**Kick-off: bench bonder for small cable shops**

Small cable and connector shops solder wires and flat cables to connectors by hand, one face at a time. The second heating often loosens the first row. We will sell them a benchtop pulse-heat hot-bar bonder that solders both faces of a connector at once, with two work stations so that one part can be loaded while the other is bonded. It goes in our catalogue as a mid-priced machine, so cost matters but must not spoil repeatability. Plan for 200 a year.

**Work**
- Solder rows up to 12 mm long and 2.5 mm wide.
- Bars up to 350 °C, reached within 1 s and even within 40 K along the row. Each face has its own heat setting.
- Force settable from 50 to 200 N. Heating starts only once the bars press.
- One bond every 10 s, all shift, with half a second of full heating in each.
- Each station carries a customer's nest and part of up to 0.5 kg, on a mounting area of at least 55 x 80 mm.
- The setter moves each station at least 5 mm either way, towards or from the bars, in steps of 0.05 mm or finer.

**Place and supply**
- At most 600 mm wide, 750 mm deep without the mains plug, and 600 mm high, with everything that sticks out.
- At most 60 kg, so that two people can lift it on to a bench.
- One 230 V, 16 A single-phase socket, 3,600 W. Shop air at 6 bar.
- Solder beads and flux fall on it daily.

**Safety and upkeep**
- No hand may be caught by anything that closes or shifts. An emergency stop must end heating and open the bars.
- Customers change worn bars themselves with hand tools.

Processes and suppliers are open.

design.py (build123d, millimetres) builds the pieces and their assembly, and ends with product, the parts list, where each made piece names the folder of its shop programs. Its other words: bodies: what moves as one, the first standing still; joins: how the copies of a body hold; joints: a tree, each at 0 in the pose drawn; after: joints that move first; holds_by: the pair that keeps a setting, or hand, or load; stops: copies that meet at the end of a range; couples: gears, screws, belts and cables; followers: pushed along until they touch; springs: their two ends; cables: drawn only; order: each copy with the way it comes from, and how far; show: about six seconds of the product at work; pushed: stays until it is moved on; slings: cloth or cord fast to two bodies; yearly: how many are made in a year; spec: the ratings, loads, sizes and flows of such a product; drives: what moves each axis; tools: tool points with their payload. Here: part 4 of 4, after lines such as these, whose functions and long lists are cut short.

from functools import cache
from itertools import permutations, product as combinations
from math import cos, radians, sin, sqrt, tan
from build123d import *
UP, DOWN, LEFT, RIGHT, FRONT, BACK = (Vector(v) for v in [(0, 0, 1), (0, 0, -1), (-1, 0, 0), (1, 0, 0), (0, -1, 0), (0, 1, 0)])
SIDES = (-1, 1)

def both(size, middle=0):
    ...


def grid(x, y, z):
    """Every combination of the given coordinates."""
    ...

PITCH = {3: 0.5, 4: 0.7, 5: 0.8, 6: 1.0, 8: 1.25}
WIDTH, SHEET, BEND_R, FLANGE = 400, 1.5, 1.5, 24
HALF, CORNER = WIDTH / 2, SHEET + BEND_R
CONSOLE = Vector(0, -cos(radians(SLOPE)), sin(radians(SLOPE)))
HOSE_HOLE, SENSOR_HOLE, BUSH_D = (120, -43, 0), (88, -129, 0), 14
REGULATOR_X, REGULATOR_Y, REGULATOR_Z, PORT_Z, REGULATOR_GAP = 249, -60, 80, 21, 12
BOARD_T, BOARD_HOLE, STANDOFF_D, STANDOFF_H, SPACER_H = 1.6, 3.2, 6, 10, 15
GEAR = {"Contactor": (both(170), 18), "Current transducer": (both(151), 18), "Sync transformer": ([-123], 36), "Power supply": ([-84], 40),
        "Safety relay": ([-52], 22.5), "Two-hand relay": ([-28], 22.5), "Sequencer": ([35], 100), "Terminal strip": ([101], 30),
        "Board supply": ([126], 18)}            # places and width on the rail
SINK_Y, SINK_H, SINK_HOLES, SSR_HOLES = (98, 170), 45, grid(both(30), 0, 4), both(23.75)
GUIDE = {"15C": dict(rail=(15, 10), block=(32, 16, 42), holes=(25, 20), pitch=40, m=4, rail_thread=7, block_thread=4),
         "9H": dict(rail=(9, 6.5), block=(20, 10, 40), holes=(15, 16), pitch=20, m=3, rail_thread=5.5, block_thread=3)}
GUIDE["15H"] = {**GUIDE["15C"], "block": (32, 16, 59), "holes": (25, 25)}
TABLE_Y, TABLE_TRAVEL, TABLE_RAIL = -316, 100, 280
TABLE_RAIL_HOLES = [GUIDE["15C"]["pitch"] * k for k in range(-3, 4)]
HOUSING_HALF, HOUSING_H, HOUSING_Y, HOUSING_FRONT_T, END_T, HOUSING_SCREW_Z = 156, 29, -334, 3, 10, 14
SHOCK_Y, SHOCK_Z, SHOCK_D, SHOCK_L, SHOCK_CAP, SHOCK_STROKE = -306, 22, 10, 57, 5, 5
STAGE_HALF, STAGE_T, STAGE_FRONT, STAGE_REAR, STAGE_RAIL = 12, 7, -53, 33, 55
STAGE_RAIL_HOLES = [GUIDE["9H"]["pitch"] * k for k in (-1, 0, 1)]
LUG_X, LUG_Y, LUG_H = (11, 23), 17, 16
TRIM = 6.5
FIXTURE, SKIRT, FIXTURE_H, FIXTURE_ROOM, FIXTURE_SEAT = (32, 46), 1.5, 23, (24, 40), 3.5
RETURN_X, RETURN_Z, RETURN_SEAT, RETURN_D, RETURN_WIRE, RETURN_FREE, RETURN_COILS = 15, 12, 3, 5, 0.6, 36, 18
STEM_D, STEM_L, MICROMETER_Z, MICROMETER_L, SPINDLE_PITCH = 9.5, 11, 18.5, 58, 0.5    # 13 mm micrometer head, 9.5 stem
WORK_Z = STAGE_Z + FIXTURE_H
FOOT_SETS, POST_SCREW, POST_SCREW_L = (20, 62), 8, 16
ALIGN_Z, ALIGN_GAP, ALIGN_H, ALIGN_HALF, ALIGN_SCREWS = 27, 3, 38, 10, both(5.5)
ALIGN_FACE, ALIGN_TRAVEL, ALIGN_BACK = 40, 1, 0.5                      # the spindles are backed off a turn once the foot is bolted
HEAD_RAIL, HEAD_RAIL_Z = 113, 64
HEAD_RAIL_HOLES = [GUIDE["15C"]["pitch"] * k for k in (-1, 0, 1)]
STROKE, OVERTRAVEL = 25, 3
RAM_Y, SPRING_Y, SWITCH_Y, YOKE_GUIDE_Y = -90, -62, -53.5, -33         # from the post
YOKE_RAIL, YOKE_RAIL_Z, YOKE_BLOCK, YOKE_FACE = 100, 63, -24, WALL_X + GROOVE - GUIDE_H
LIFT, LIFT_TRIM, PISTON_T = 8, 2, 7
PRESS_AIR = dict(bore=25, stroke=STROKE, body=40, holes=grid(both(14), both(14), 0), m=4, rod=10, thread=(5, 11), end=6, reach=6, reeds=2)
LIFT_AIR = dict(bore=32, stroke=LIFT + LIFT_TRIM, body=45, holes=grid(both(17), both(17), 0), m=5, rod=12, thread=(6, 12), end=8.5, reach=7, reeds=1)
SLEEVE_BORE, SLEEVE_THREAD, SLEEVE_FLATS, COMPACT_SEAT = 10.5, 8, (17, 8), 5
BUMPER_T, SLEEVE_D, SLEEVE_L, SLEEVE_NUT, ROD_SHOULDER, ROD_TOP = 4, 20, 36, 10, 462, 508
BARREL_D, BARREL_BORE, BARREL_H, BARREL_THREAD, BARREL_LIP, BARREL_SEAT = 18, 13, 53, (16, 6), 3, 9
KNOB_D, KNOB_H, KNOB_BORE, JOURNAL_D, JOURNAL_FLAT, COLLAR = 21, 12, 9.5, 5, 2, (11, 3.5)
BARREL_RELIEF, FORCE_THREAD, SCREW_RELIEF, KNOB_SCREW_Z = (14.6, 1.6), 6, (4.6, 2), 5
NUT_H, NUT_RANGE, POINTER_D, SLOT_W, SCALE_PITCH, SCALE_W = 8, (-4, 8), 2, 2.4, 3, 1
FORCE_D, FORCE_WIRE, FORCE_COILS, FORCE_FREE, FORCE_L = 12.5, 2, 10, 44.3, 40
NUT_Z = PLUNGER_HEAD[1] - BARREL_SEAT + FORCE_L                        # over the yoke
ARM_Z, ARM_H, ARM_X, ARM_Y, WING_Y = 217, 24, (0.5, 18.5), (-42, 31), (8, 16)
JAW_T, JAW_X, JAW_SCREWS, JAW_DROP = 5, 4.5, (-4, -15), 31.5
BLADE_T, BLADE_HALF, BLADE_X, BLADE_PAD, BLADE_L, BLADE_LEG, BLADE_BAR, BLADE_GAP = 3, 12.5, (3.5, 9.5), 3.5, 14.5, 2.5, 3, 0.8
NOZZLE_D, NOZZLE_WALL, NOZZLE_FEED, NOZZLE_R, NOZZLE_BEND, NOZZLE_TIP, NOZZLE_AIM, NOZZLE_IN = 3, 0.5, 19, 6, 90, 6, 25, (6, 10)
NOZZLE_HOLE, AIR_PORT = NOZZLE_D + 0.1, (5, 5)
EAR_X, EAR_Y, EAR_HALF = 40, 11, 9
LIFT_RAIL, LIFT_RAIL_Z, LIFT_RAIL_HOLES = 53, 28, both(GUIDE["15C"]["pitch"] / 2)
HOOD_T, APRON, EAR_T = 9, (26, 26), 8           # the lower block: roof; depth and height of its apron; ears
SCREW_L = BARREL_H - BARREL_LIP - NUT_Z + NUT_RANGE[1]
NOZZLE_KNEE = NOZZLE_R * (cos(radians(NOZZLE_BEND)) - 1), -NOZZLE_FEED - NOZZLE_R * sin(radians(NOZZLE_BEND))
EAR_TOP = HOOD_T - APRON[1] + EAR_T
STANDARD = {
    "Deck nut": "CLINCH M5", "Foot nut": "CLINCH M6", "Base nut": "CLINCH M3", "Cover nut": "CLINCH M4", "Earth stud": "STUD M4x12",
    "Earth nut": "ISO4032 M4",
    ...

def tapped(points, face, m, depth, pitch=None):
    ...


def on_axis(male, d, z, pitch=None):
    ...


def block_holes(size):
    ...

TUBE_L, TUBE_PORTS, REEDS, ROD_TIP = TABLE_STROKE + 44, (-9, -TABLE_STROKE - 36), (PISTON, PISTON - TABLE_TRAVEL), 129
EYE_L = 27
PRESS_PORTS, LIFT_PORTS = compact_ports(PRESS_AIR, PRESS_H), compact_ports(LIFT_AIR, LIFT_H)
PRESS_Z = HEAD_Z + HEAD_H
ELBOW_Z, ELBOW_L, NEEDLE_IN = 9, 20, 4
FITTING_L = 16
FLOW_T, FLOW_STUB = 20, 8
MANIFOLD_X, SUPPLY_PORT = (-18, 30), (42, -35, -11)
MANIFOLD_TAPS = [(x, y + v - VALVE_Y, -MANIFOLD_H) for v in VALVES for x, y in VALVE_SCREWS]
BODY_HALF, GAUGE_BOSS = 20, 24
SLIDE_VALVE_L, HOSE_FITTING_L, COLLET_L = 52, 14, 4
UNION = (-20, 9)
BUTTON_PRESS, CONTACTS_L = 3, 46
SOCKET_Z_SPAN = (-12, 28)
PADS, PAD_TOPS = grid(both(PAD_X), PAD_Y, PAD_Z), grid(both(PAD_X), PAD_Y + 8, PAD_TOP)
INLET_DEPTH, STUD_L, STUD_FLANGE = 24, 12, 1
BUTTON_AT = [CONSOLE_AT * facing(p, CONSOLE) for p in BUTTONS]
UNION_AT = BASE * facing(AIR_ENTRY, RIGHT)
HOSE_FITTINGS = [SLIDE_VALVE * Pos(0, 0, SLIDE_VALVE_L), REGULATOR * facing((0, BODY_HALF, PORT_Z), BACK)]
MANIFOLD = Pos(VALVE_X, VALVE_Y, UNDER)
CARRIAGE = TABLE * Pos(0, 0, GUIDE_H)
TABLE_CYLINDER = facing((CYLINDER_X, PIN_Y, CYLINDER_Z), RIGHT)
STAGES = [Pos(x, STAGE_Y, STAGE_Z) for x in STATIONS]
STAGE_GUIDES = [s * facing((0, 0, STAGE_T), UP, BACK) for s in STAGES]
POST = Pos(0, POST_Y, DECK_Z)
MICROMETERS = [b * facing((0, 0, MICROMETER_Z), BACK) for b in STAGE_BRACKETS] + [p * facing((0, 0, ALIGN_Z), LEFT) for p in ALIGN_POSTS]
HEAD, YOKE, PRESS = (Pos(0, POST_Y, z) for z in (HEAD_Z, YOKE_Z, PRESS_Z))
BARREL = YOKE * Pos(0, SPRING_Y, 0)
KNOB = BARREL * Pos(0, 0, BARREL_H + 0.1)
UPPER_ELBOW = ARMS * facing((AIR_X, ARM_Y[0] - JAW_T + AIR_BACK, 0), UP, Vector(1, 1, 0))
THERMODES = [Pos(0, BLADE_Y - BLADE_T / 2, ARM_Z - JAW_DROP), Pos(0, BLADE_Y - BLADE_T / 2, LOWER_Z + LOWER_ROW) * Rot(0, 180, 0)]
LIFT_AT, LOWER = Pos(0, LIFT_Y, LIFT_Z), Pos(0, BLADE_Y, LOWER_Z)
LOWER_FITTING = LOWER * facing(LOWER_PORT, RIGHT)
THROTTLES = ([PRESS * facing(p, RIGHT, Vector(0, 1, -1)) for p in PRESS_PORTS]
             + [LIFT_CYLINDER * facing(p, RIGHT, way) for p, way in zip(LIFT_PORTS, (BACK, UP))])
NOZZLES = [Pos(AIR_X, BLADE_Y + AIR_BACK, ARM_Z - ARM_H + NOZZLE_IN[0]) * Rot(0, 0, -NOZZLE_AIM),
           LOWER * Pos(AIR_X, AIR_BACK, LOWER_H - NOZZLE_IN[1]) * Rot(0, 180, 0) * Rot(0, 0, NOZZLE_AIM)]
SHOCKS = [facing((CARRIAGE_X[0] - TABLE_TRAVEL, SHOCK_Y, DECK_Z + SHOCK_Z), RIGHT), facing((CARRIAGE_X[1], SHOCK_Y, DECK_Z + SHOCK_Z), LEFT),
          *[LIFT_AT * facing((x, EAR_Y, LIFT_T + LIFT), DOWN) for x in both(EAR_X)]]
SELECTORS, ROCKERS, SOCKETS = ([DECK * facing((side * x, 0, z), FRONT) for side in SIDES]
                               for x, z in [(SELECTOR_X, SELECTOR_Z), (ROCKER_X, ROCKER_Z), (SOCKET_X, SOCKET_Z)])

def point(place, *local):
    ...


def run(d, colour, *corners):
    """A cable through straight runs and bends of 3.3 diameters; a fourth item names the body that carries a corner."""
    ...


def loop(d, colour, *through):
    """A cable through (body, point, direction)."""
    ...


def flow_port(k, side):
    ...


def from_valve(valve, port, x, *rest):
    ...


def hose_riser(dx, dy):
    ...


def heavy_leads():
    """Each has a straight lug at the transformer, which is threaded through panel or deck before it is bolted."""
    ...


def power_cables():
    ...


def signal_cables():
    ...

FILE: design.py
def air_tubes():
    front, rear = (point(f, 0, 0, HOSE_FITTING_L + COLLET_L) for f in HOSE_FITTINGS)
    inner, outer = (point(UNION_AT, 0, 0, z) for z in UNION)
    supply, nose, cap_end = point(MANIFOLD, *SUPPLY_PORT), *(point(TABLE_CYLINDER, 20, 0, z) for z in TUBE_PORTS)
    cooling, hole = point(LOWER_FITTING, 0, 0, FITTING_L), (SENSOR_HOLE[0] - 2.5, SENSOR_HOLE[1])
    rod_side, piston_side = (point(t, ELBOW_L, 0, ELBOW_Z) for t in THROTTLES[2:])
    turn = -HALF + FLOW_STUB + 13.5
    elbows = [[point(e, ELBOW_L + extra, 0, ELBOW_Z) for extra in (0, 10 + 8 * k)] for k, e in enumerate(THROTTLES[:2] + [UPPER_ELBOW])]
    return [
        loop(8, "black", ("frame", (190, 420, 4), FRONT), ("frame", (225, 230, 70), (0.15, -1, 0.3)), ("frame", (245, 70, 104), FRONT),
             ("frame", rear, FRONT)),
        loop(8, "black", ("frame", front, FRONT), ("frame", (259, -182, 78), (0.2, 0, -1)), ("frame", (250, -150, 51), (-0.4, 1, -0.2)),
             ("frame", outer, LEFT)),
        run(8, "blue", inner, (135, *inner[1:]), (100, -232, supply[2]), (-50, -232, supply[2]), (-90, *supply[1:]), supply),
        from_valve(0, 0, -100, (-100, -255, 20), (turn, -255, 19), (turn, flow_port(0, -1)[1], 19), (turn, *flow_port(0, -1)[1:]), flow_port(0, -1)),
        from_valve(0, 1, -80, (-80, -105, 17), (turn, -105, 17), (turn, -105, flow_port(1, 1)[2]), (turn, *flow_port(1, 1)[1:]), flow_port(1, 1)),
        run(4, "black", flow_port(0, 1), (-90, *flow_port(0, 1)[1:]), (-90, -255, 46), (nose[0], -255, nose[2]), nose),
        run(4, "black", flow_port(1, -1), (turn, *flow_port(1, -1)[1:]), (turn, -235, 46), (cap_end[0], -265, cap_end[2]), cap_end),
        from_valve(1, 0, -110, (-60, -158, 24), (rod_side[0], -158, 24), (rod_side[0], -158, rod_side[2]), rod_side),
        from_valve(1, 1, -90, (-60, piston_side[1], 19), (*piston_side[:2], 19), piston_side),
        *[from_valve(2, k, -120, (-70, -215 + 6 * k, 15), (130, port[1], 20), (165, *port[1:]), port)
          for k, port in enumerate([flow_port(2, -1), flow_port(3, -1)])],
        run(4, "black", flow_port(2, 1), (170, *flow_port(2, 1)[1:]), (hole[0], -165, 52), (*hole, 52), (*hole, cooling[2]),
            (hole[0], *cooling[1:]), (*cooling, "lift")),
        run(4, "black", flow_port(3, 1), (170, *flow_port(3, 1)[1:]), (130, -100, 24), *hose_riser(-3, -1.5), (72, -62, 182), (38, -110, 228),
            (38, -160, 232, "ram"), (*elbows[2][1], "ram"), (*elbows[2][0], "ram")),
        *[from_valve(3, k, HOSE_HOLE[0] + dx, *hose_riser(dx, dy), (70 + 5 * k, -48 + 5 * k, 186), (30, -50 + 6 * k, 262),
                     (29, *elbows[k][1][1:], "post"), (*elbows[k][0], "post"))
          for k, (dx, dy) in enumerate([(2.8, -1.5), (0, 3)])]]


# Lists for the shop

def each(name, *span):
    """Copies by number: each("Pin", 4) is the first four, each("Pin", 3, 4) the third and fourth."""
    return [f"{name}-{k}" for k in range(span[0] if len(span) > 1 else 1, span[-1] + 1)]


def one(*names, k=1):
    return [f"{name}-{k}" for name in names]


def share(name, count, k):
    """The copies that belong to the k-th of several like groups."""
    return each(name, count * (k - 1) + 1, count * k)


def put(copies, way, travel=40, *further):
    if further:
        return {"put": copies, "path": [list(way * travel), *[list(move) for move in further]]}
    return {"put": copies, "from": list(way), "travel": travel}


def group(name, *steps):
    return {"group": name, "steps": [step if isinstance(step, dict) else {"put": step} for step in steps]}


def stage_steps(k):
    return [
        group(f"stage {k}", one("Stage base", k=k), put(one("Stage rail", "Stage block", k=k), UP), put(share("Stage rail screw", 3, k), DOWN),
              put(share("Return spring", 2, k), FRONT, 60), put(one("Micrometer bracket", k=k), FRONT), put(share("Bracket screw", 2, k), FRONT)),
        put([f"@stage {k}"], UP, 80), put(share("Stage screw", 2, k), UP), put(one("Fixture plate", k=k), UP, 60),
        put(share("Fixture screw", 4, k), UP),
        put(share("Spring guide screw", 2, k), FRONT, 50), put(share("Limit screw", 2, k) + one("Lock screw", k=k), LEFT, 20),
        put(one("Micrometer", "Thimble", k=k), FRONT, 60), put(one("Stem screw", k=k), RIGHT, 20)]


def shock_steps(k, way):
    return [put(one("Shock absorber", "Shock cap", "Shock plunger", k=k), way, 80), put(one("Lock nut", k=k), way, 60)]


RAIL_GEAR = [copy for name, (places, _) in GEAR.items() for copy in each(name, len(places))]
ORDER = [
    # The base, and the deck with table, lift, stages and post
    group("base", one("Base tray"), put(one("Console"), FRONT, 60),
          *[put(one("Deck nut", k=k), DOWN, 10, RIGHT * (30 if k in (1, 2, 3, 7, 8) else -30), UP * 40) for k in range(1, 11)],
          put(each("Foot nut", 4), UP, 90), *[put(share("Hatch nut", 5, k), UP, 10, way * 30, UP * 90) for k, way in [(1, RIGHT), (2, LEFT)]],
          put(each("Base nut", 4), RIGHT), put(each("Base nut", 5, 8), LEFT),
          put(each("Base nut", 9, 12), FRONT), put(one("Earth stud"), DOWN), put(one("Earth washer"), UP, 90), put(one("Earth nut"), UP, 90),
          put(each("Foot", 4), DOWN),
          put(one("Reset bezel", "Reset button"), CONSOLE), *[put(one("Start bezel", "Start button", k=k), CONSOLE) for k in (1, 2)],
          put(one("Stop bezel", "Stop button"), CONSOLE),
          put(each("Contact block", 4), -CONSOLE, 17, BACK * 30, UP * 90), put(one("Mains inlet"), BACK), put(each("Inlet screw", 2), BACK),
          put(one("Breaker"), BACK, 50), put(each("Breaker screw", 2), BACK),
          *[put(one("Flow control", "Flow needle", k=k), LEFT if k < 3 else RIGHT) for k in range(1, 5)],
          put(each("Flow control screw", 4), LEFT), put(each("Flow control screw", 5, 8), RIGHT),
          put(one("Bulkhead union"), RIGHT), put(one("Union nut"), LEFT)),
    group("lower right arm", one("Lower right arm"), put(one("Nozzle", k=2), UP), put(one("Air fitting"), RIGHT)),
    group("lower left arm", one("Lower left arm"), put(one("Slit insulator"), RIGHT)),
    group("lower thermode", one("Thermode", k=2), put(each("Lower jaw", 2), BACK), put(each("Thermode screw", 5, 8), FRONT)),
    group("lift", one("Lift stand"), put(one("Lift rail", "Lift block"), FRONT), put(each("Lift rail screw", 2), BACK),
          put(one("Lift upright"), FRONT), put(each("Upright screw", 4), FRONT),
          put(one("Lift plate"), DOWN), put(each("Lift plate screw", 2), DOWN)),
    group("deck", one("Deck"), put(each("Hose grommet", 2) + each("Deck grommet", 5), UP),
          put(each("Rail dowel", 2) + each("Stand dowel", 2) + each("Foot dowel", 2), UP), put(one("Table rail") + each("Table block", 2), UP),
          put(each("Table rail screw", 7), DOWN),
          group("carriage", one("Carriage"), put(one("Drive pin"), DOWN), put(one("Pin screw"), UP)), put(["@carriage"], UP, 80),
          put(each("Carriage screw", 8), UP), put(each("End block", 2), UP), put(each("End block screw", 4), DOWN),
          group("table cylinder", one("Table cylinder", "Table rod"), put(one("Cylinder bracket"), RIGHT, 150), put(one("Lock nut", k=5), RIGHT, 150),
                put(one("Eye nut"), RIGHT), put(one("Rod eye"), RIGHT)),
          put(["@table cylinder"], DOWN), put(each("Cylinder bracket screw", 2), DOWN), put(one("Eye screw"), DOWN),
          *shock_steps(1, LEFT), *shock_steps(2, RIGHT),
          put(one("Housing front"), FRONT), put(each("Housing front screw", 2), FRONT),
          put(one("Lift cylinder", "Lift rod"), DOWN), put(each("Lift cylinder screw", 4), DOWN), put(one("Lift rod spacer"), UP),
          put(["@lift"], UP, 80), put(each("Stand screw", 4), DOWN), put(one("Lift rod screw"), UP, 70),
          *[put(one("Throttle", "Throttle needle", k=k), LEFT) for k in (3, 4)],
          put(one("Lift insulator"), UP, 70), put(["@lower left arm"], UP, 70),
          put(["@lower right arm"], UP, 70),
          put(each("Insulating bush", 7, 10), UP, 60), put(each("Lower arm screw", 4), UP, 60), put(["@lower thermode"], UP, 3, FRONT * 6, UP * 40),
          put(each("Lower jaw screw", 2), UP),
          put(each("Straight lug", 2), UP, 80), put(each("Lug bolt", 2), BACK), put(one("Lower block"), UP), put(each("Lower block screw", 4), UP),
          *shock_steps(3, UP), *shock_steps(4, UP),
          put(one("Housing lid"), UP, 60), put(each("Housing lid screw", 4), UP), *stage_steps(1), *stage_steps(2),
          put(one("Post foot"), UP, 100), put(each("Foot washer", 4), UP, 70), put(each("Foot bolt", 4), UP, 110), put(one("Post"), UP, 100),
          put(one("Locating screw", "Post screw"), BACK),
          put(each("Align post", 2), UP), put(each("Align post screw", 4), DOWN), put(one("Micrometer", "Thimble", k=3), LEFT),
          put(one("Micrometer", "Thimble", k=4), RIGHT), put(each("Stem screw", 3, 4), UP),
          *[step for k, hand, way in [(1, "Left", LEFT), (2, "Right", RIGHT)] for step in
            (put(one("Bus insulator", k=k), way), put(one(f"{hand} bus bar"), way), put(share("Insulating bush", 2, k), way),
             put(share("Bus screw", 2, k), way))],
          put(one("Manifold"), DOWN), put(each("Manifold screw", 2), DOWN), put(each("Valve", 2) + one("Table valve", "Cooling valve"), DOWN),
          put(each("Valve screw", 8), DOWN, 50),
          put(one("Thermocouple plug", k=2), UP), put(one("Plug screw", k=2), UP), put(one("Earth washer", k=5), UP), put(one("Earth screw"), UP)),
    {"put": ["@base"]}, put(["@deck"], UP, 100), put(each("Deck screw", 6), UP),

    # The head, built on the bench and hung on the post
    group("yoke", one("Yoke rail", "Yoke block"), put(one("Yoke"), LEFT), put(each("Yoke screw", 4), LEFT),
          put(one("Force switch"), DOWN), put(each("Switch screw", 2), DOWN)),
    group("slide", one("Head rail") + each("Head block", 2), put(one("Ram carrier"), BACK),
          put(each("Carrier screw", 6) + each("Carrier pad screw", 2), BACK, 70), put(one("Flag"), UP, 60), put(each("Flag screw", 2), UP, 60),
          put(["@yoke"], UP, 120), put(one("Spring plunger"), UP, 70)),
    group("spindle", one("Force screw"), put(one("Force nut"), DOWN), put(one("Thrust washer"), UP)),
    group("barrel", one("Spring barrel"), put(["@spindle"], DOWN, 80), put(one("Pointer"), FRONT), put(one("Force knob"), UP),
          put(one("Knob screw"), BACK)),
    group("upper right arm", one("Upper right arm"), put(one("Nozzle"), DOWN), put(one("Air elbow"), UP)),
    group("ram", one("Ram"), put(one("Ram insulator"), DOWN), put(one("Cross pin"), LEFT),
          put(["@upper right arm"], RIGHT), put(one("Upper left arm"), LEFT),
          put(each("Insulating bush", 5, 6), LEFT, 70), put(each("Clamp screw", 2), LEFT, 90),
          put(each("Jaw", 2), FRONT), put(each("Jaw screw", 4), FRONT), put(one("Thermode"), FRONT), put(each("Thermode screw", 4), FRONT)),
    group("head", one("Head frame"), put(["@slide"], LEFT, 60), put(each("Head rail screw", 3), FRONT), put(each("Yoke rail screw", 3), RIGHT),
          put(one("Plunger screw"), DOWN, 80), put(one("Press rod spacer"), UP), put(one("Press cylinder", "Press rod"), UP),
          put(each("Press cylinder screw", 4), UP, 150),
          put(one("Rod screw"), DOWN, 140), put(one("Force spring"), UP, 90), put(["@barrel"], UP, 90), put(["@ram"], DOWN, 90),
          put(one("Ram screw"), LEFT),
          put(one("Bumper"), UP, 80), put(one("Stroke sleeve"), UP, 80), put(one("Sleeve nut"), UP), put(one("Thread cap"), UP),
          put(one("Head cover"), LEFT), put(each("Head cover screw", 4), LEFT),
          put(one("Thermocouple plug"), LEFT), put(one("Plug screw"), LEFT), put(one("Name plate"), FRONT), put(one("Chart plate"), LEFT),
          *[put(one("Throttle", "Throttle needle", k=k), RIGHT) for k in (1, 2)]),
    put(["@head"], UP, 160), put(one("Locating screw", "Post screw", k=2), BACK), {"put": one("Cable tie"), "in_place": "tied"},
    put(each("Strap", 2), UP, 80), put(each("Angle lug", 2), BACK), put(one("Strap nut") + one("Strap nut", k=3), LEFT),
    put(one("Strap nut", k=2) + one("Strap nut", k=4), RIGHT),
    put(each("Wing bolt", 2), FRONT), put(each("Bus bolt", 2), BACK),

    # Air supply and cabinet
    put(each("Regulator spacer", 2), RIGHT), put(one("Regulator bracket"), RIGHT), put(each("Regulator screw", 2), RIGHT),
    put(one("Regulator"), UP, 90), put(one("Regulator ring"), DOWN, 45, RIGHT * 60), put(one("Gauge"), RIGHT),
    put(one("Slide valve", "Valve sleeve"), FRONT), put(one("Hose fitting", "Hose collet"), FRONT),
    put(one("Hose fitting", "Hose collet", k=2), BACK),
    *[group(f"cover rail {k}", one("Cover rail", k=k), put(each("Cover nut", 7 + 2 * k, 8 + 2 * k), way)) for k, way in [(1, LEFT), (2, RIGHT)]],
    put(["@cover rail 1"], UP), put(["@cover rail 2"], UP), put(each("Cover rail screw", 4), UP),
    put(each("Transformer", 2), UP, 140), put(each("Transformer bolt", 8), UP, 140),
    put(each("Straight lug", 5, 6), FRONT), put(each("Lug bolt", 5, 6), FRONT),
    put(each("Heat sink", 2), UP, 140), put(each("Heat sink screw", 4), UP, 140), put(each("Thyristor module", 2), UP, 100),
    put(each("Thyristor screw", 4), UP, 100),
    group("front panel", one("Front panel"), put(each("Standoff", 16) + one("Weld stud"), BACK), put(one("Earth washer", k=3), BACK),
          put(one("Earth nut", k=3), BACK), put(each("Cover nut", 2), RIGHT), put(each("Cover nut", 3, 4), LEFT),
          *[step for k in (1, 2) for step in (put(one("Selector", "Selector shaft", k=k), BACK), put(one("Lock nut", k=5 + k), FRONT),
                                              put(one("Selector knob", k=k), FRONT),
                                              put(one("Rocker frame", "Rocker", k=k), FRONT), put(one("Sensor socket", k=k), FRONT),
                                              put(one("Socket nut", k=k), BACK))]),
    put(["@front panel"], UP, 420), put(each("Panel screw", 4), UP, 20, BACK * 40, UP * 320),
    # The upper thermode's leads go in through the panel, straight lug first, and the split grommets close round them.
    put(each("Straight lug", 3, 4), UP, 260), put(each("Lug bolt", 3, 4), UP, 260), put(each("Lead grommet", 2), FRONT),
    *[step for k in (1, 2) for step in (group(f"key board {k}", one("Key board", k=k), put(share("Key", 16, k), FRONT)),
                                        put([f"@key board {k}"], BACK))],
    put(each("Display", 2), BACK), put(each("Spacer", 8), BACK), put(each("Control board", 2), BACK), put(each("Board screw", 16), BACK),
    group("rear panel", one("Rear panel"), put(each("Cover nut", 5, 6), LEFT), put(each("Cover nut", 7, 8), RIGHT), put(one("Earth stud", k=2), BACK),
          put(one("Earth washer", k=2), FRONT), put(one("Earth nut", k=2), FRONT),
          put(one("Mounting rail"), FRONT), put(each("Mounting rail nut", 3), FRONT), put(each("Mounting rail screw", 3), BACK),
          put(one("Fan"), FRONT), put(one("Fan filter"), BACK), put(each("Fan screw", 4), BACK, 50), put(each("Fan nut", 4), FRONT)),
    put(["@rear panel"], BACK), put(each("Panel screw", 5, 8), UP, 20, FRONT * 18, UP * 320),
    put(RAIL_GEAR, FRONT, 30, UP * 200),
    group("cover", one("Cabinet cover"), put(one("Weld stud", k=2), DOWN), put(one("Earth washer", k=4), DOWN), put(one("Earth nut", k=4), DOWN)),
    put(["@cover"], UP, 340), put(each("Cover screw", 6), LEFT), put(each("Cover screw", 7, 12), RIGHT),
    put(one("Service hatch"), DOWN), put(each("Hatch screw", 10), DOWN)]

ALUMINIUM, SHEET_ALUMINIUM, BRASS, TITANIUM, LAMINATE = "aluminium 6061-T6", "aluminium 5052-H32", "brass C360", "titanium grade 5", "phenolic laminate"
STEEL, C45, SHAFTING, FREE_CUTTING = "steel DC01", "steel C45", "hardened shaft steel", "free-cutting steel 11SMnPb30"
STAINLESS = "stainless steel 304"
WHITE, BLACK, BRIGHT, AMBER = "#d8d8dc paint", "black anodised", "aluminium", "#a8843c plastic"
MADE = {
    "Deck": (ALUMINIUM, BRIGHT), "Base tray": (STEEL, WHITE), "Console": (STEEL, WHITE), "Front panel": (STEEL, WHITE), "Rear panel": (STEEL, WHITE),
    "Cabinet cover": (STEEL, WHITE),
    "Service hatch": (STEEL, "zinc steel"), "Cover rail": (STEEL, "zinc steel"), "Regulator bracket": (STEEL, "black paint"),
    "Cylinder bracket": (STEEL, "zinc steel"),
    "Housing front": (SHEET_ALUMINIUM, BRIGHT), "Housing lid": (STAINLESS, "stainless steel"), "End block": (ALUMINIUM, BRIGHT),
    "Carriage": (ALUMINIUM, BLACK), "Drive pin": (C45, "blackened steel"),
    "Stage base": (ALUMINIUM, BRIGHT), "Fixture plate": (ALUMINIUM, BRIGHT), "Micrometer bracket": (ALUMINIUM, BRIGHT),
    "Return spring": ("spring steel", "steel"),
    "Post foot": (ALUMINIUM, BLACK), "Post": (SHAFTING, "chrome"), "Align post": (ALUMINIUM, BRIGHT),
    "Bus insulator": (LAMINATE, AMBER), "Left bus bar": ("copper", "nickel"), "Right bus bar": ("copper", "nickel"),
    "Insulating bush": (LAMINATE, AMBER),
    "Head frame": (ALUMINIUM, BLACK), "Head cover": (SHEET_ALUMINIUM, BLACK), "Name plate": (SHEET_ALUMINIUM, BRIGHT),
    "Chart plate": (SHEET_ALUMINIUM, BRIGHT),
    "Yoke": (ALUMINIUM, BRIGHT), "Ram carrier": (ALUMINIUM, BRIGHT), "Flag": (STEEL, "blackened steel"), "Spring plunger": (C45, "blackened steel"),
    "Force spring": ("spring steel", "steel"),
    "Spring barrel": (FREE_CUTTING, "blackened steel"), "Force screw": (C45, "blackened steel"), "Force nut": (BRASS, "brass"),
    "Force knob": (ALUMINIUM, BLACK),
    "Stroke sleeve": (BRASS, "bronze"), "Ram": (C45, "chrome"), "Ram insulator": (LAMINATE, AMBER), "Cross pin": (LAMINATE, AMBER),
    "Upper left arm": ("copper", "nickel"), "Upper right arm": ("copper", "nickel"), "Jaw": (BRASS, "brass"), "Thermode": (TITANIUM, "titanium"),
    "Nozzle": ("copper", "copper"),
    "Lift plate": (ALUMINIUM, BRIGHT), "Lift upright": (ALUMINIUM, BRIGHT), "Lift insulator": (LAMINATE, AMBER),
    "Lower left arm": ("copper", "nickel"), "Lower right arm": ("copper", "nickel"), "Lower jaw": (BRASS, "brass"),
    "Slit insulator": (LAMINATE, AMBER),
    "Lift stand": (ALUMINIUM, BRIGHT), "Lower block": (ALUMINIUM, BRIGHT), "Key board": ("FR4", "green plastic"),
    "Control board": ("FR4", "green plastic")}
BRIGHT_SCREWS = ("Deck screw", "Housing lid screw", "Cover screw", "Fixture screw", "Spring guide screw", "Jaw screw", "Thermode screw", "Wing bolt",
                 "Lug bolt", "Lower block screw", "Foot bolt", "Lower jaw screw")
MATING_THREADS = {
    "Yoke": tapped([(0, SPRING_Y, 0)], UP, BARREL_THREAD[0], BARREL_THREAD[1] + 1),
    "Spring barrel": on_axis(True, BARREL_THREAD[0], (-BARREL_RELIEF[1], -BARREL_THREAD[1])),
    "Force screw": on_axis(True, FORCE_THREAD, (-COLLAR[1] - SCREW_RELIEF[1], -SCREW_L)), "Force nut": on_axis(False, FORCE_THREAD, (0, NUT_H)),
    "Stroke sleeve": on_axis(False, SLEEVE_THREAD, (SLEEVE_L, SLEEVE_L - SLEEVE_NUT)),
    "End block": tapped([(END_T / 2, SHOCK_Y - TABLE_Y, SHOCK_Z)], RIGHT, SHOCK_D, END_T),
    "Lower block": tapped(grid(both(EAR_X), EAR_HALF, EAR_TOP), UP, SHOCK_D, EAR_T)}


def unit(bought, **parts):
    """The parts of one bought unit, each (finish, material, grams, threads)."""
    return {name.replace("_", " "): {"bought": bought, "finish": finish, "material": material, "grams": grams,
                                     **({"threads": threads[0]} if threads else {})}
            for name, (finish, material, grams, *threads) in parts.items()}


def guide(name, size, length, holes):
    rail = ("steel", "stainless steel 420", round(length * (0.38 if size == "9H" else 1.06)),
            tapped(grid(holes, 0, 0), DOWN, GUIDE[size]["m"], GUIDE[size]["rail_thread"]))
    runner = ("steel", "stainless steel 420", {"15C": 59, "15H": 92, "9H": 26}[size], tapped(block_holes(size), UP, 3, GUIDE[size]["block_thread"]))
    return unit(f"MGN{size} preloaded miniature ball guide, {length} rail tapped from below",
                **{f"{name}_rail": rail, f"{name}_block": runner})


def button(name, bought, colour, grams):
    return unit(bought, **{f"{name}_bezel": ("aluminium", "zinc", 22, on_axis(True, 22, (0, -16))),
                           f"{name}_button": (f"{colour} plastic", "PC", grams)})


DARK, GREY, PLATED = ("#141418 plastic", "PBT-GF30"), ("light grey plastic", "PC V0"), ("nickel", BRASS)
M5_STUD, NEEDLE = on_axis(True, 5, (0, -4)), on_axis(True, 3, (0, -NEEDLE_IN))
PIPE = 1.337                                    # pitch of R 1/4
BOUGHT = {
    **guide("Table", "15C", TABLE_RAIL, TABLE_RAIL_HOLES), **guide("Head", "15C", HEAD_RAIL, HEAD_RAIL_HOLES),
    **guide("Yoke", "15H", YOKE_RAIL, HEAD_RAIL_HOLES),
    **guide("Lift", "15C", LIFT_RAIL, LIFT_RAIL_HOLES), **guide("Stage", "9H", STAGE_RAIL, STAGE_RAIL_HOLES),
    **unit("micrometer head 0-13 mm, 9.5 stem", Micrometer=("chrome", C45, 14, on_axis(False, 5, (-35, -15), SPINDLE_PITCH)),
           Thimble=("chrome", C45, 17, on_axis(True, 5, (-49, -15), SPINDLE_PITCH))),
    **unit("shock absorber M10 x 1, 5 stroke, spring return",
           Shock_absorber=("blackened steel", C45, 22, on_axis(True, SHOCK_D, (0, SHOCK_CAP - SHOCK_L))),
           Shock_plunger=("chrome", C45, 2), Shock_cap=("#d8604c plastic", "acetal (POM)", 1)),
    **unit("panel lock nut M10 x 1, 13 across flats", Lock_nut=(*PLATED, 2, on_axis(False, 10, (0, 3)))),
    **unit("double-acting air cylinder 16 x 110 with fittings and two 24 V 0.5 A reed switches",
           Table_cylinder=("stainless steel", STAINLESS, 100, on_axis(True, 10, (0, 8))),
           Table_rod=("chrome", STAINLESS, 28, on_axis(True, 5, (ROD_TIP - 15, ROD_TIP)))),
    **unit("rod end PHS5", Rod_eye=("zinc steel", C45, 16, tapped([(-EYE_L, 0, 0)], LEFT, 5, 14))),
    **unit("double-acting compact air cylinder 25 x 25, adjustable-stroke through rod, with two 24 V 0.5 A reed switches",
           Press_cylinder=("aluminium", ALUMINIUM, 140, tapped(PRESS_PORTS, RIGHT, *AIR_PORT)),
           Press_rod=("chrome", C45, 85,
                      tapped([(0, 0, -PRESS_AIR["reach"])], DOWN, *PRESS_AIR["thread"])
                      + on_axis(True, SLEEVE_THREAD, (ROD_SHOULDER - PRESS_Z, ROD_TOP - PRESS_Z)))),
    **unit("double-acting compact air cylinder 32 x 10, M5 ports, with a 24 V reed switch",
           Lift_cylinder=("aluminium", ALUMINIUM, 135, tapped(LIFT_PORTS, RIGHT, *AIR_PORT)),
           Lift_rod=("chrome", C45, 42, tapped([(0, 0, -LIFT_AIR["reach"])], DOWN, *LIFT_AIR["thread"]))),
    **unit("round steel spacer 10 x 5.3 x 17", Press_rod_spacer=("zinc steel", FREE_CUTTING, 7.5)),
    **unit("round steel spacer 12 x 6.4 x 9", Lift_rod_spacer=("zinc steel", FREE_CUTTING, 5.7)),
    **unit("ISO 4027 cone-point set screw M8 x 16", Locating_screw=("blackened steel", C45, 4.5, on_axis(True, POST_SCREW, (0, 3 - POST_SCREW_L)))),
    **unit("polymer thrust washer 5.2 x 11 x 1", Thrust_washer=("white plastic", "acetal (POM)", 0.1)),
    **unit("cable tie 3.6", Cable_tie=("#141418 plastic", "PA6", 0.3)),
    **unit("urethane stop washer 20 x 10 x 4", Bumper=("white plastic", "TPU", 1)),
    **unit("ISO 8752 spring pin 2 x 5", Pointer=("steel", "stainless spring steel 301", 0.08)),
    **unit("vinyl thread cap 8", Thread_cap=("#4a62b8 plastic", "TPE", 1)),
    **unit("exhaust throttle M5 for 4 mm tube", Throttle=(*DARK, 6, M5_STUD + tapped([(0, 0, 15)], UP, 3, NEEDLE_IN + 1)),
           Throttle_needle=(*PLATED, 2, NEEDLE)),
    **unit("push-in elbow M5 for 4 mm tube", Air_elbow=("#2c3258 plastic", "PBT-GF30", 5, M5_STUD)),
    **unit("push-in fitting M5 for 4 mm tube", Air_fitting=(*PLATED, 4, M5_STUD)),
    **unit("panel needle valve for 4 mm tube, two-way, without check",
           Flow_control=(*DARK, 25, tapped([(0, 18, 13)], BACK, 3, NEEDLE_IN + 1)), Flow_needle=("brass", BRASS, 3.5, NEEDLE)),

    **unit("four-station valve manifold with silencers", Manifold=("aluminium", ALUMINIUM, 210, tapped(MANIFOLD_TAPS, DOWN, 3, 9.5))),
    **unit("5/3 solenoid valve 24 V 2.5 W, exhaust centre, both coils at one end", Table_valve=("aluminium", ALUMINIUM, 150)),
    **unit("5/2 solenoid valve 24 V 2.5 W, spring return", Valve=("aluminium", ALUMINIUM, 120)),
    **unit("2/2 solenoid valve 24 V 2.5 W, two outlets", Cooling_valve=("aluminium", ALUMINIUM, 120)),
    **unit("air regulator AR2000, Rc 1/4",
           Regulator=("#141418 plastic", "aluminium A380", 190,
                      on_axis(True, 30, (0, -12), 1.5) + tapped([(GAUGE_BOSS, 0, PORT_Z)], RIGHT, 10, 9, 0.907)
                                                      + [t for side in SIDES for t in tapped([(0, side * BODY_HALF, PORT_Z)], BACK * side, 13, 11, PIPE)])),
    **unit("panel ring M30 x 1.5", Regulator_ring=("#8c2830 plastic", "acetal (POM)", 3, on_axis(False, 30, (0, -7), 1.5))),
    **unit("pressure gauge 0-1 MPa, R 1/8", Gauge=("#141418 plastic", "ABS", 45, on_axis(True, 10, (0, -7), 0.907))),
    **unit("hand slide valve HSV-08, R 1/4",
           Slide_valve=(*PLATED, 60, on_axis(True, 13, (0, -9), PIPE) + on_axis(False, 13, (SLIDE_VALVE_L, SLIDE_VALVE_L - 11), PIPE)),
           Valve_sleeve=("#2890c8 paint", ALUMINIUM, 30)),
    **unit("push-in fitting R 1/4 for 8 mm tube", Hose_fitting=(*PLATED, 16, on_axis(True, 13, (0, -9), PIPE)),
           Hose_collet=("#2838b0 plastic", "acetal (POM)", 1)),
    **unit("bulkhead union for 8 mm tube", Bulkhead_union=(*PLATED, 28, on_axis(True, 14, (0, UNION[0])))),
    **unit("panel nut M14 x 1", Union_nut=(*PLATED, 3, on_axis(False, 14, (0, 4)))),
    **unit("sleeve grommet 14 x 11 for a 15 mm wall", Hose_grommet=("black rubber", "rubber", 1.5)),
    **unit("sleeve grommet 22 x 18.5 for a 15 mm wall", Deck_grommet=("black rubber", "rubber", 3)),
    **unit("split grommet 19 for a 13 mm cable", Lead_grommet=("black rubber", "rubber", 1.3)),
    **unit("round spacer 12 x 5.3 x 12", Regulator_spacer=("aluminium", ALUMINIUM, 3)),
    **unit("DIN 6798 A toothed lock washer M4", Earth_washer=("zinc steel", "spring steel", 0.2)),
    **unit("rubber foot 30 x 10 with M6 stud", Foot=("black rubber", "rubber", 12, on_axis(True, 6, (0, 8)))),
    **button("Reset", "push button 22 mm, red", "#b02c44", 3), **button("Start", "push button 22 mm, green", "#1c9848", 3),
    **button("Stop", "emergency stop 22 mm, twist release", "#d83040", 14),
    **unit("contact block 1 NO 1 NC 10 A with ring nut", Contact_block=("dark grey plastic", "PC V0", 35, on_axis(False, 22, (-SHEET, -17)))),
    **unit("lit two-pole rocker switch 250 V 16 A", Rocker_frame=(*DARK, 12), Rocker=("#902030 plastic", "PC", 3)),
    **unit("rotary tap switch, 4 positions with detents, break before make, 600 V 16 A",
           Selector=("dark grey plastic", "PC V0", 85, on_axis(True, 10, (-SHEET, 7))), Selector_shaft=("steel", C45, 10)),
    **unit("pointer knob for 6 mm D shaft", Selector_knob=("#181828 plastic", "ABS", 7)),
    **unit("GX12 socket with plug", Sensor_socket=("nickel", "zinc", 16, on_axis(True, 12, (0, SOCKET_Z_SPAN[0])))),
    **unit("panel nut M12 x 1", Socket_nut=(*PLATED, 2, on_axis(False, 12, (0, 3)))),
    **unit("miniature type K thermocouple plug and socket", Thermocouple_plug=("#d8c840 plastic", "PA6-GF30", 7)),
    **unit("slotted optical switch 24 V", Force_switch=(*DARK, 2)),
    **unit("flexible braided copper strap 50 mm2 in glass-cloth sleeve", Strap=("#e4dcc8 fabric", "fabric", 55)),
    **unit("crimp lug 50 mm2 M6", Straight_lug=("tin", "copper", 18)),
    **unit("crimp lug 50 mm2 M6, 90 degrees", Angle_lug=("tin", "copper", 20)),
    **unit("safety-isolating pulse transformer 230 V to 2-4 V, 2 kVA at 10% duty, four primary taps, screen, centre-tapped secondary, thermal cut-out",
           Transformer=("#3c3c40 paint", "electrical steel M400-50A", 9300, tapped(PADS, FRONT, 6, 11) + tapped(PAD_TOPS, UP, 6, 11))),
    **unit("heat sink for a solid-state relay, 2.5 K/W",
           Heat_sink=("aluminium", "aluminium 6063-T6", 235, tapped(grid(0, SSR_HOLES, SINK_H), UP, 4, 10))),
    **unit("random-fire solid-state relay 230 V 40 A, 4-32 V input", Thyristor_module=(*DARK, 110)),
    **unit("mounting rail TS35 x 7.5, 364 long", Mounting_rail=("zinc steel", STEEL, 120)),
    **unit("two-pole panel circuit breaker 250 V 16 A, slow, with rocker", Breaker=(*DARK, 60)),
    **unit("modular contactor 230 V 25 A, 18 wide, 24 V DC coil", Contactor=(*GREY, 130)),
    **unit("rail current transducer, 0-20 A AC to 0-5 V, 24 V supply", Current_transducer=(*GREY, 70)),
    **unit("rail power supply 230 V to 24 V 15 W", Board_supply=(*GREY, 80)),
    **unit("two-hand control relay 24 V, 3 NO, ISO 13851 type III C", **{"Two-hand_relay": ("yellow plastic", "PC V0", 160)}),
    **unit("rail transformer 230 V to 12 V, 4 VA", Sync_transformer=(*GREY, 230)),
    **unit("rail power supply 230 V to 24 V 60 W", Power_supply=(*GREY, 290)),
    **unit("safety relay 24 V with manual reset and signal contact", Safety_relay=("yellow plastic", "PC V0", 160)),
    **unit("programmable controller 24 V, 12 inputs, 8 outputs", Sequencer=(*GREY, 300)),
    **unit("24 V distribution terminal block with three 1 A diode terminals", Terminal_strip=(*GREY, 90)),
    **unit("fan 80 x 25, 24 V 2 W", Fan=(*DARK, 85)),
    **unit("fan guard 80 with foam filter", Fan_filter=("#141418 plastic", "ABS", 20)),
    **unit("IEC 60320 C20 mains inlet 250 V 16 A", Mains_inlet=("#141418 plastic", "PA6 V0", 20)),
    **unit("ISO 13918 IT tapped weld stud M3, 6 x 8.5", Standoff=("copper", "mild steel S235", 1.5, on_axis(False, 3, (STANDOFF_H, STANDOFF_H - 6)))),
    **unit("ISO 13918 PT weld stud M4", Weld_stud=("copper", "mild steel S235", 1, on_axis(True, 4, (STUD_L, SHEET + STUD_FLANGE)))),
    **unit("hexagon spacer M3 x 15, male and female",
           Spacer=("brass", BRASS, 2.6, on_axis(True, 3, (0, -6)) + on_axis(False, 3, (SPACER_H, SPACER_H - 6)))),
    **unit("graphic LCD module 240 x 128, 5 V, blue backlight", Display=("#6cb4ff plastic", "glass", 170)),
    **unit("tactile key switch 6 x 6 with round cap", Key=("#181828 plastic", "PA6", 0.6))}


def slide(name, on, moves, place, axis, span, **more):
    return {"name": name, "type": "slide", "on": on, "moves": moves, "at": point(place), "axis": list(axis), "range": list(span), **more}


def spindle(name, on, moves, place, travel):
    return {**slide(name, on, moves, place, place.z_axis.direction, [360 * v / SPINDLE_PITCH for v in travel]), "type": "screw",
            "pitch": SPINDLE_PITCH}


HANDS = {1: "left", 2: "right"}
PUSH_BUTTONS = {"reset": "Reset button-1", "left start": "Start button-1", "right start": "Start button-2", "stop": "Stop button-1"}
NOZZLE_MOUTH = tuple(Vector(0, *NOZZLE_KNEE) + DOWN.rotate(Axis.X, -NOZZLE_BEND) * (NOZZLE_TIP - 1))
TOUCH = ARM_Z - JAW_DROP - BLADE_L - WORK_Z       # the head's travel until the thermodes meet


def bond(station):
    """One cycle: both hands start it, the table shifts, and the thermodes close, heat and part."""
    return [{"move": {"left start": BUTTON_PRESS, "right start": BUTTON_PRESS}, "seconds": 0.2},
            {"move": {"table": station}, "seconds": 0.7},
            {"move": {"lift": LIFT, "head": TOUCH}, "seconds": 0.6},
            {"move": {"head": STROKE, "overtravel": STROKE - TOUCH}, "seconds": 0.3},
            {"move": {"left start": 0, "right start": 0}, "seconds": 0.1},
            {"light": True, "seconds": 0.6},
            {"move": {"head": 0, "overtravel": 0, "lift": 0}, "seconds": 0.5}]


product = {
    "name": "Pulse-heat hot-bar bonder, double-sided, two stations",
    "yearly": 200,
    "pieces": {**{name: {"folder": name.lower().replace(" ", "_"), "material": material, "finish": finish,
                         **({"threads": MATING_THREADS[name]} if name in MATING_THREADS else {})}
                  for name, (material, finish) in MADE.items()},
               **BOUGHT, **{name: {"bought": size, **({"finish": "stainless steel"} if name in BRIGHT_SCREWS else {})}
                            for name, size in STANDARD.items()}},
    "bodies": {
        "frame": ["Deck-1"],
        "table": one("Carriage", "Drive pin", "Pin screw", "Table rod", "Rod eye", "Eye nut", "Eye screw") + each("Carriage screw", 8)
        + each("Stage screw", 4) + each("Stage rail screw", 6) + each("Bracket screw", 4)
        + [c for k in HANDS for c in one("Table block", "Stage base", "Stage rail", "Micrometer bracket", "Micrometer", "Stem screw", k=k)]
        + each("Return spring", 4),
        **{f"{hand} fixture": one("Fixture plate", "Stage block", "Lock screw", k=k) + share("Fixture screw", 4, k)
           + share("Spring guide screw", 2, k) + share("Limit screw", 2, k) for k, hand in HANDS.items()},
        **{f"{hand} thimble": one("Thimble", k=k) for k, hand in HANDS.items()},
        **{f"{hand} align thimble": one("Thimble", k=2 + k) for k, hand in HANDS.items()},
        "post": one("Post foot", "Post", "Left bus bar", "Right bus bar", "Head frame", "Head rail", "Yoke rail", "Press cylinder", "Head cover",
                    "Name plate", "Chart plate", "Thermocouple plug", "Plug screw")
        + [c for k in HANDS for c in one("Post screw", "Locating screw", "Bus insulator", "Bus bolt", "Angle lug", "Strap", "Throttle",
                                         "Throttle needle", k=k)]
        + each("Insulating bush", 4) + each("Bus screw", 4) + each("Strap nut", 3, 4) + each("Head rail screw", 3) + each("Yoke rail screw", 3)
        + each("Press cylinder screw", 4) + each("Head cover screw", 4),
        "head": one("Yoke", "Yoke block", "Force switch", "Spring barrel", "Force spring", "Press rod", "Press rod spacer", "Rod screw", "Bumper",
                    "Stroke sleeve", "Sleeve nut", "Thread cap") + each("Yoke screw", 4) + each("Switch screw", 2),
        "force knob": one("Force screw", "Thrust washer", "Force knob", "Knob screw"),
        "force nut": one("Force nut", "Pointer"),
        "ram": one("Ram carrier", "Flag", "Spring plunger", "Plunger screw", "Ram", "Ram screw", "Ram insulator", "Cross pin", "Upper left arm",
                   "Upper right arm", "Thermode", "Air elbow", "Nozzle") + each("Head block", 2)
        + each("Carrier screw", 6) + each("Carrier pad screw", 2) + each("Flag screw", 2) + each("Insulating bush", 5, 6) + each("Clamp screw", 2)
        + each("Jaw", 2) + each("Jaw screw", 4) + each("Thermode screw", 4) + each("Wing bolt", 2) + each("Strap nut", 2),
        "lift": one("Lift plate", "Lift block", "Lift upright", "Lift rod", "Lift rod spacer", "Lift rod screw", "Lift insulator", "Lower left arm",
                    "Lower right arm", "Slit insulator", "Air fitting") + one("Thermode", "Nozzle", k=2) + each("Upright screw", 4)
        + each("Lift plate screw", 2) + each("Insulating bush", 7, 10) + each("Lower arm screw", 4) + each("Thermode screw", 5, 8)
        + each("Lower jaw", 2) + each("Lower jaw screw", 2) + each("Straight lug", 2) + each("Lug bolt", 2),
        **{f"plunger {k}": one("Shock plunger", k=k) for k in range(1, 5)},
        **{f"{hand} selector": one("Selector shaft", "Selector knob", k=k) for k, hand in HANDS.items()},
        **{f"{name} button": [copy] for name, copy in PUSH_BUTTONS.items()}},
    "joins": [
        ["Console-1", "Base tray-1", "weld"],   # spot welds along the bottom flange, and a seam up each side
        *[[c, "Base tray-1", "press"]
          for c in each("Deck nut", 10) + each("Foot nut", 4) + each("Base nut", 12) + each("Hatch nut", 10) + one("Earth stud")],
        *[[c, "Front panel-1", "press"] for c in each("Cover nut", 4)],
        *[[c, "Front panel-1", "weld"] for c in each("Standoff", 16) + one("Weld stud")],      # capacitor-discharge welds leave the face unmarked
        ["Weld stud-2", "Cabinet cover-1", "weld"],
        *[[c, "Rear panel-1", "press"] for c in each("Cover nut", 5, 8) + one("Earth stud", k=2)],
        *[[c, f"Cover rail-{k}", "press"] for k in HANDS for c in each("Cover nut", 7 + 2 * k, 8 + 2 * k)],
        *[[c, "Deck-1", "press"] for c in each("Rail dowel", 2) + each("Stand dowel", 2) + each("Foot dowel", 2)],      # m6 in H7
        *[[c, "Deck-1", "snap"] for c in each("Hose grommet", 2) + each("Deck grommet", 5)],
        *[[c, f"Key board-{k}", "solder"] for k in HANDS for c in share("Key", 16, k)],
        *[[f"Selector knob-{k}", f"Selector shaft-{k}", "press"] for k in HANDS],
        *[[c, "Front panel-1", "snap"] for c in each("Rocker frame", 2) + each("Lead grommet", 2)],
        *[[c, "Mounting rail-1", "snap"] for c in RAIL_GEAR],
        ["Pointer-1", "Force nut-1", "press"], ["Thread cap-1", "Press rod-1", "press"], ["Bumper-1", "Stroke sleeve-1", "glue"],
        ["Ram insulator-1", "Ram-1", "glue"],   # the clamp screws draw both arms shut on this sleeve
        ["Slit insulator-1", "Lower left arm-1", "glue"],
        ["Nozzle-1", "Upper right arm-1", "solder"], ["Nozzle-2", "Lower right arm-1", "solder"],
        ["Name plate-1", "Head frame-1", "glue"], ["Chart plate-1", "Head cover-1", "glue"]],
    "joints": [
        slide("table", "frame", "table", CARRIAGE, RIGHT, (-TABLE_TRAVEL, 0)),
        # With the foot's bolts eased, one micrometer is backed off and the other pushes the foot along its dowels.
        slide("align", "frame", "post", POST, RIGHT, both(ALIGN_TRAVEL), holds_by=one("Foot washer", "Post foot")),
        slide("head", "post", "head", YOKE, DOWN, (0, STROKE)),
        slide("lift", "frame", "lift", LIFT_AT, UP, (0, LIFT)),
        slide("overtravel", "head", "ram", BARREL, UP, (0, OVERTRAVEL), holds_by="load"),
        {"name": "force knob", "type": "hinge", "on": "head", "moves": "force knob", "at": point(KNOB), "axis": list(DOWN),
         "range": [-360 * z / PITCH[FORCE_THREAD] for z in NUT_RANGE[::-1]]},
        slide("force", "head", "force nut", BARREL, DOWN, NUT_RANGE),
        *[j for k, hand in HANDS.items() for j in (
            slide(f"{hand} trim", "table", f"{hand} fixture", STAGE_GUIDES[k - 1], BACK, both(TRIM)),
            spindle(f"{hand} micrometer", "table", f"{hand} thimble", MICROMETERS[k - 1], both(TRIM)),
            {**spindle(f"{hand} align", "frame", f"{hand} align thimble", MICROMETERS[k + 1],
                       (ALIGN_BACK - ALIGN_GAP, ALIGN_BACK + ALIGN_TRAVEL)),
             "after": {f"{HANDS[3 - k]} align": -360 * ALIGN_TRAVEL / SPINDLE_PITCH}},
            {"name": f"{hand} selector", "type": "hinge", "on": "frame", "moves": f"{hand} selector", "at": point(SELECTORS[k - 1]),
             "axis": list(BACK), "range": [0, 90],
             "holds_by": one("Selector shaft", "Selector", k=k)})],
        *[slide(f"plunger {k + 1}", "frame", f"plunger {k + 1}", s, s.z_axis.direction, (0, SHOCK_STROKE) if k == 1 else (-SHOCK_STROKE, 0))
          for k, s in enumerate(SHOCKS)],
        *[slide(name, "frame", f"{name} button", place, -CONSOLE, (0, BUTTON_PRESS)) for name, place in zip(PUSH_BUTTONS, BUTTON_AT)]],
    "stops": [
        {"joint": "table", "at": -TABLE_TRAVEL, "between": ["Carriage-1", "Shock absorber-1"]},
        {"joint": "table", "at": 0, "between": ["Carriage-1", "Shock absorber-2"]},
        {"joint": "head", "at": 0, "between": ["Press rod-1", "Press cylinder-1"]},
        {"joint": "head", "at": STROKE, "between": ["Bumper-1", "Press cylinder-1"]},
        {"joint": "lift", "at": 0, "between": ["Lift rod-1", "Lift cylinder-1"]},
        {"joint": "lift", "at": LIFT, "between": ["Lift plate-1", "Shock absorber-3"]},
        {"joint": "overtravel", "at": 0, "between": ["Spring plunger-1", "Yoke-1"]},
        {"joint": "overtravel", "at": OVERTRAVEL, "between": ["Ram carrier-1", "Yoke-1"]},
        *[{"joint": "align", "at": x, "between": one("Post foot", "Foot dowel")} for x in both(ALIGN_TRAVEL)],
        *[{"joint": "force", "at": z, "between": ["Pointer-1", "Spring barrel-1"]} for z in NUT_RANGE],
        *[{"joint": f"{hand} trim", "at": -side * TRIM, "between": [screw, f"Stage base-{k}"]} for k, hand in HANDS.items()
          for side, screw in zip(SIDES, share("Limit screw", 2, k))]],
    "couples": [{"follows": "force", "drive": "force knob", "ratio": -PITCH[FORCE_THREAD] / 360, "between": ["Force nut-1", "Force screw-1"]}],
    "followers": [
        {"joint": "align", "between": one("Post foot") + each("Thimble", 3, 4), "pushed": True},
        *[{"joint": f"{hand} trim", "between": one("Fixture plate", "Thimble", k=k), "toward": -1} for k, hand in HANDS.items()],
        *[{"joint": f"plunger {k}", "between": [f"Shock plunger-{k}", "Carriage-1" if k < 3 else "Lift plate-1"], "toward": 1} for k in range(1, 5)]],
    "springs": [
        {"copy": "Force spring-1", "from": ["ram", point(BARREL, 0, 0, NUT_Z - FORCE_L)], "to": ["force nut", point(BARREL, 0, 0, NUT_Z)]},
        *[{"copy": copy, "from": [f"{hand} fixture", point(STAGES[k - 1], x, -FIXTURE_ROOM[1], RETURN_Z)],
           "to": ["table", point(STAGES[k - 1], x, RETURN_SEAT - LUG_Y, RETURN_Z)]}
          for k, hand in HANDS.items() for copy, x in zip(share("Return spring", 2, k), both(RETURN_X))]],
    "slings": [[c, "post", "ram"] for c in each("Strap", 2)],
    # Rated at 0.5 MPa, peak at 0.6 MPa: table and head on the piston's ring, the lift on its full face.
    "drives": [
        {"joint": "table", "by": ["Table cylinder-1", "Table rod-1"], "rated": 90, "peak": 108, "speed": 200},
        {"joint": "head", "by": ["Press cylinder-1", "Press rod-1"], "rated": 206, "peak": 247, "speed": 100},
        {"joint": "lift", "by": ["Lift cylinder-1", "Lift rod-1"], "rated": 402, "peak": 482, "speed": 50}],
    "tools": [*[{"on": f"Thermode-{k}", "at": point(t, 0, 0, -BLADE_L), "payload_kg": 0} for k, t in zip(HANDS, THERMODES)],
              *[{"on": f"Fixture plate-{k}", "at": point(s, 0, 0, FIXTURE_H), "payload_kg": 0.5} for k, s in zip(HANDS, STAGES)]],
    # 230 V 16 A, from the inlet by the breaker, which is the main switch, to the two rockers. Each rocker switches both poles of its channel:
    #   5 A for half a second and 1 A after, by contactor, current transducer, thyristor module and tap selector to the transformer.
    #   The left rocker also feeds the power supply and the sync transformer, and the right one the board supply: with both off, all is dead.
    # The taps are on the primary, and the open ones stand above the mains voltage: the selector and its lead are rated 600 V.
    # 2 to 4 V from each transformer, phase-controlled from 0 to a cap of 300 A, as the transducer reads it, and some 40 A to hold: two 50 mm2 leads to
    #   its thermode (upper: by bus bars and straps; lower: under the deck).
    # 24 V 2.5 A, from the power supply and terminal strip: sequencer 0.3 A, safety and two-hand relays 0.2 A, two contactors and four valves
    #   0.1 A each, fan 0.1 A, left control board 0.15 A. 24 V 0.6 A, from the board supply: right control board 0.15 A.
    # 5 V 0.5 A, on each control board: processor, amplifier, comparators, display, key board.
    # 12 V AC, from the sync transformer: the boards' zero-crossing inputs.
    # A contactor is closed only while its channel heats. Its coil is fed by the sequencer's "heat" output, which times out, and returns
    #   through the board, where comparators open it over 520 C, on a broken thermocouple and over 7 A, whatever the processor does; the
    #   processor opens it on current without firing, or firing without a rise. So a shorted thyristor module can't run away.
    # Sequencer outputs: the table valve's two coils, the lift, cooling and head valves, and "heat" to each board.
    # Sequencer inputs: the two-hand relay, the safety relay's state, reset, the table's two reed switches, lift down, head up, head down and
    #   the force switch (these three by the right panel socket), "done" from each board. The table shifts only with the head up and the lift
    #   down; head and lift close only at a station; a move that isn't reported in time ends the cycle with an alarm.
    # The start buttons, 1 NO and 1 NC each, work the two-hand relay: both within 0.5 s, and released between cycles. Its contacts lie in
    #   series with the coils of table, head and lift; "head down" bridges them for head and lift once the gap is shut. Each station's reed
    #   switch bridges them for that station's coil, which stays on until the next shift: the table is pressed on its stop while it bonds.
    #   These three reed switches are fed from behind the safety relay and bridge through a diode terminal each, so the two-hand contacts
    #   can't feed their sequencer inputs backwards.
    # The stop button opens the safety relay, which drops the supply of the sequencer's outputs and with it both contactors: heating ends,
    #   the thermodes part, and the table is vented and can be pushed by hand. The sequencer clears its cycle. The red button resets the
    #   relay, and nothing moves until a new start.
    # Thermocouples: the upper by the yellow plug and left socket to the left board; the lower by the plug on the deck to the right board.
    # Earth: from the inlet to studs in the base and the rear panel, and from there to the front panel, the cover, the deck, 0 V, and each
    #   transformer's screen and centre tap. The middle of each bar, where its thermocouple sits, is thus at the boards' 0 V.
    # Air, set to 0.55 MPa (under 0.5 the top force settings don't trip the switch): regulator, slide valve, manifold, then two throttled
    #   tubes to each cylinder, and one by a flow control to each nozzle, set to 15 l/min. The table's flow controls throttle supply and
    #   exhaust alike, because its first shift after a stop starts from vented chambers.
    "cables": heavy_leads() + power_cables() + signal_cables() + air_tubes(),
    "order": ORDER,
    "show": [{"move": {"right micrometer": 1080}, "seconds": 0.4}, *bond(-TABLE_TRAVEL), *bond(0)],
    "spec": {"grams": 52000,
             "volts": 230, "watts": 3600, "hot": {"Thermode-1": 350, "Thermode-2": 350},
             "flows": [{"of": "air", "bar": 6, "in": point(fitting, *mouth), "out": point(nozzle, *NOZZLE_MOUTH), "bore": 1.8}
                       for fitting, mouth, nozzle in zip((UPPER_ELBOW, LOWER_FITTING), [(ELBOW_L - 1, 0, ELBOW_Z), (0, 0, FITTING_L - 1)], NOZZLES)],
             "loads": [{"on": "Thermode-1", "newtons": 200, "way": list(UP), "at": point(THERMODES[0], 0, 0, -BLADE_L)},
                       {"on": "Thermode-2", "newtons": 200, "way": list(DOWN), "at": point(THERMODES[1], 0, 0, -BLADE_L)}]}}
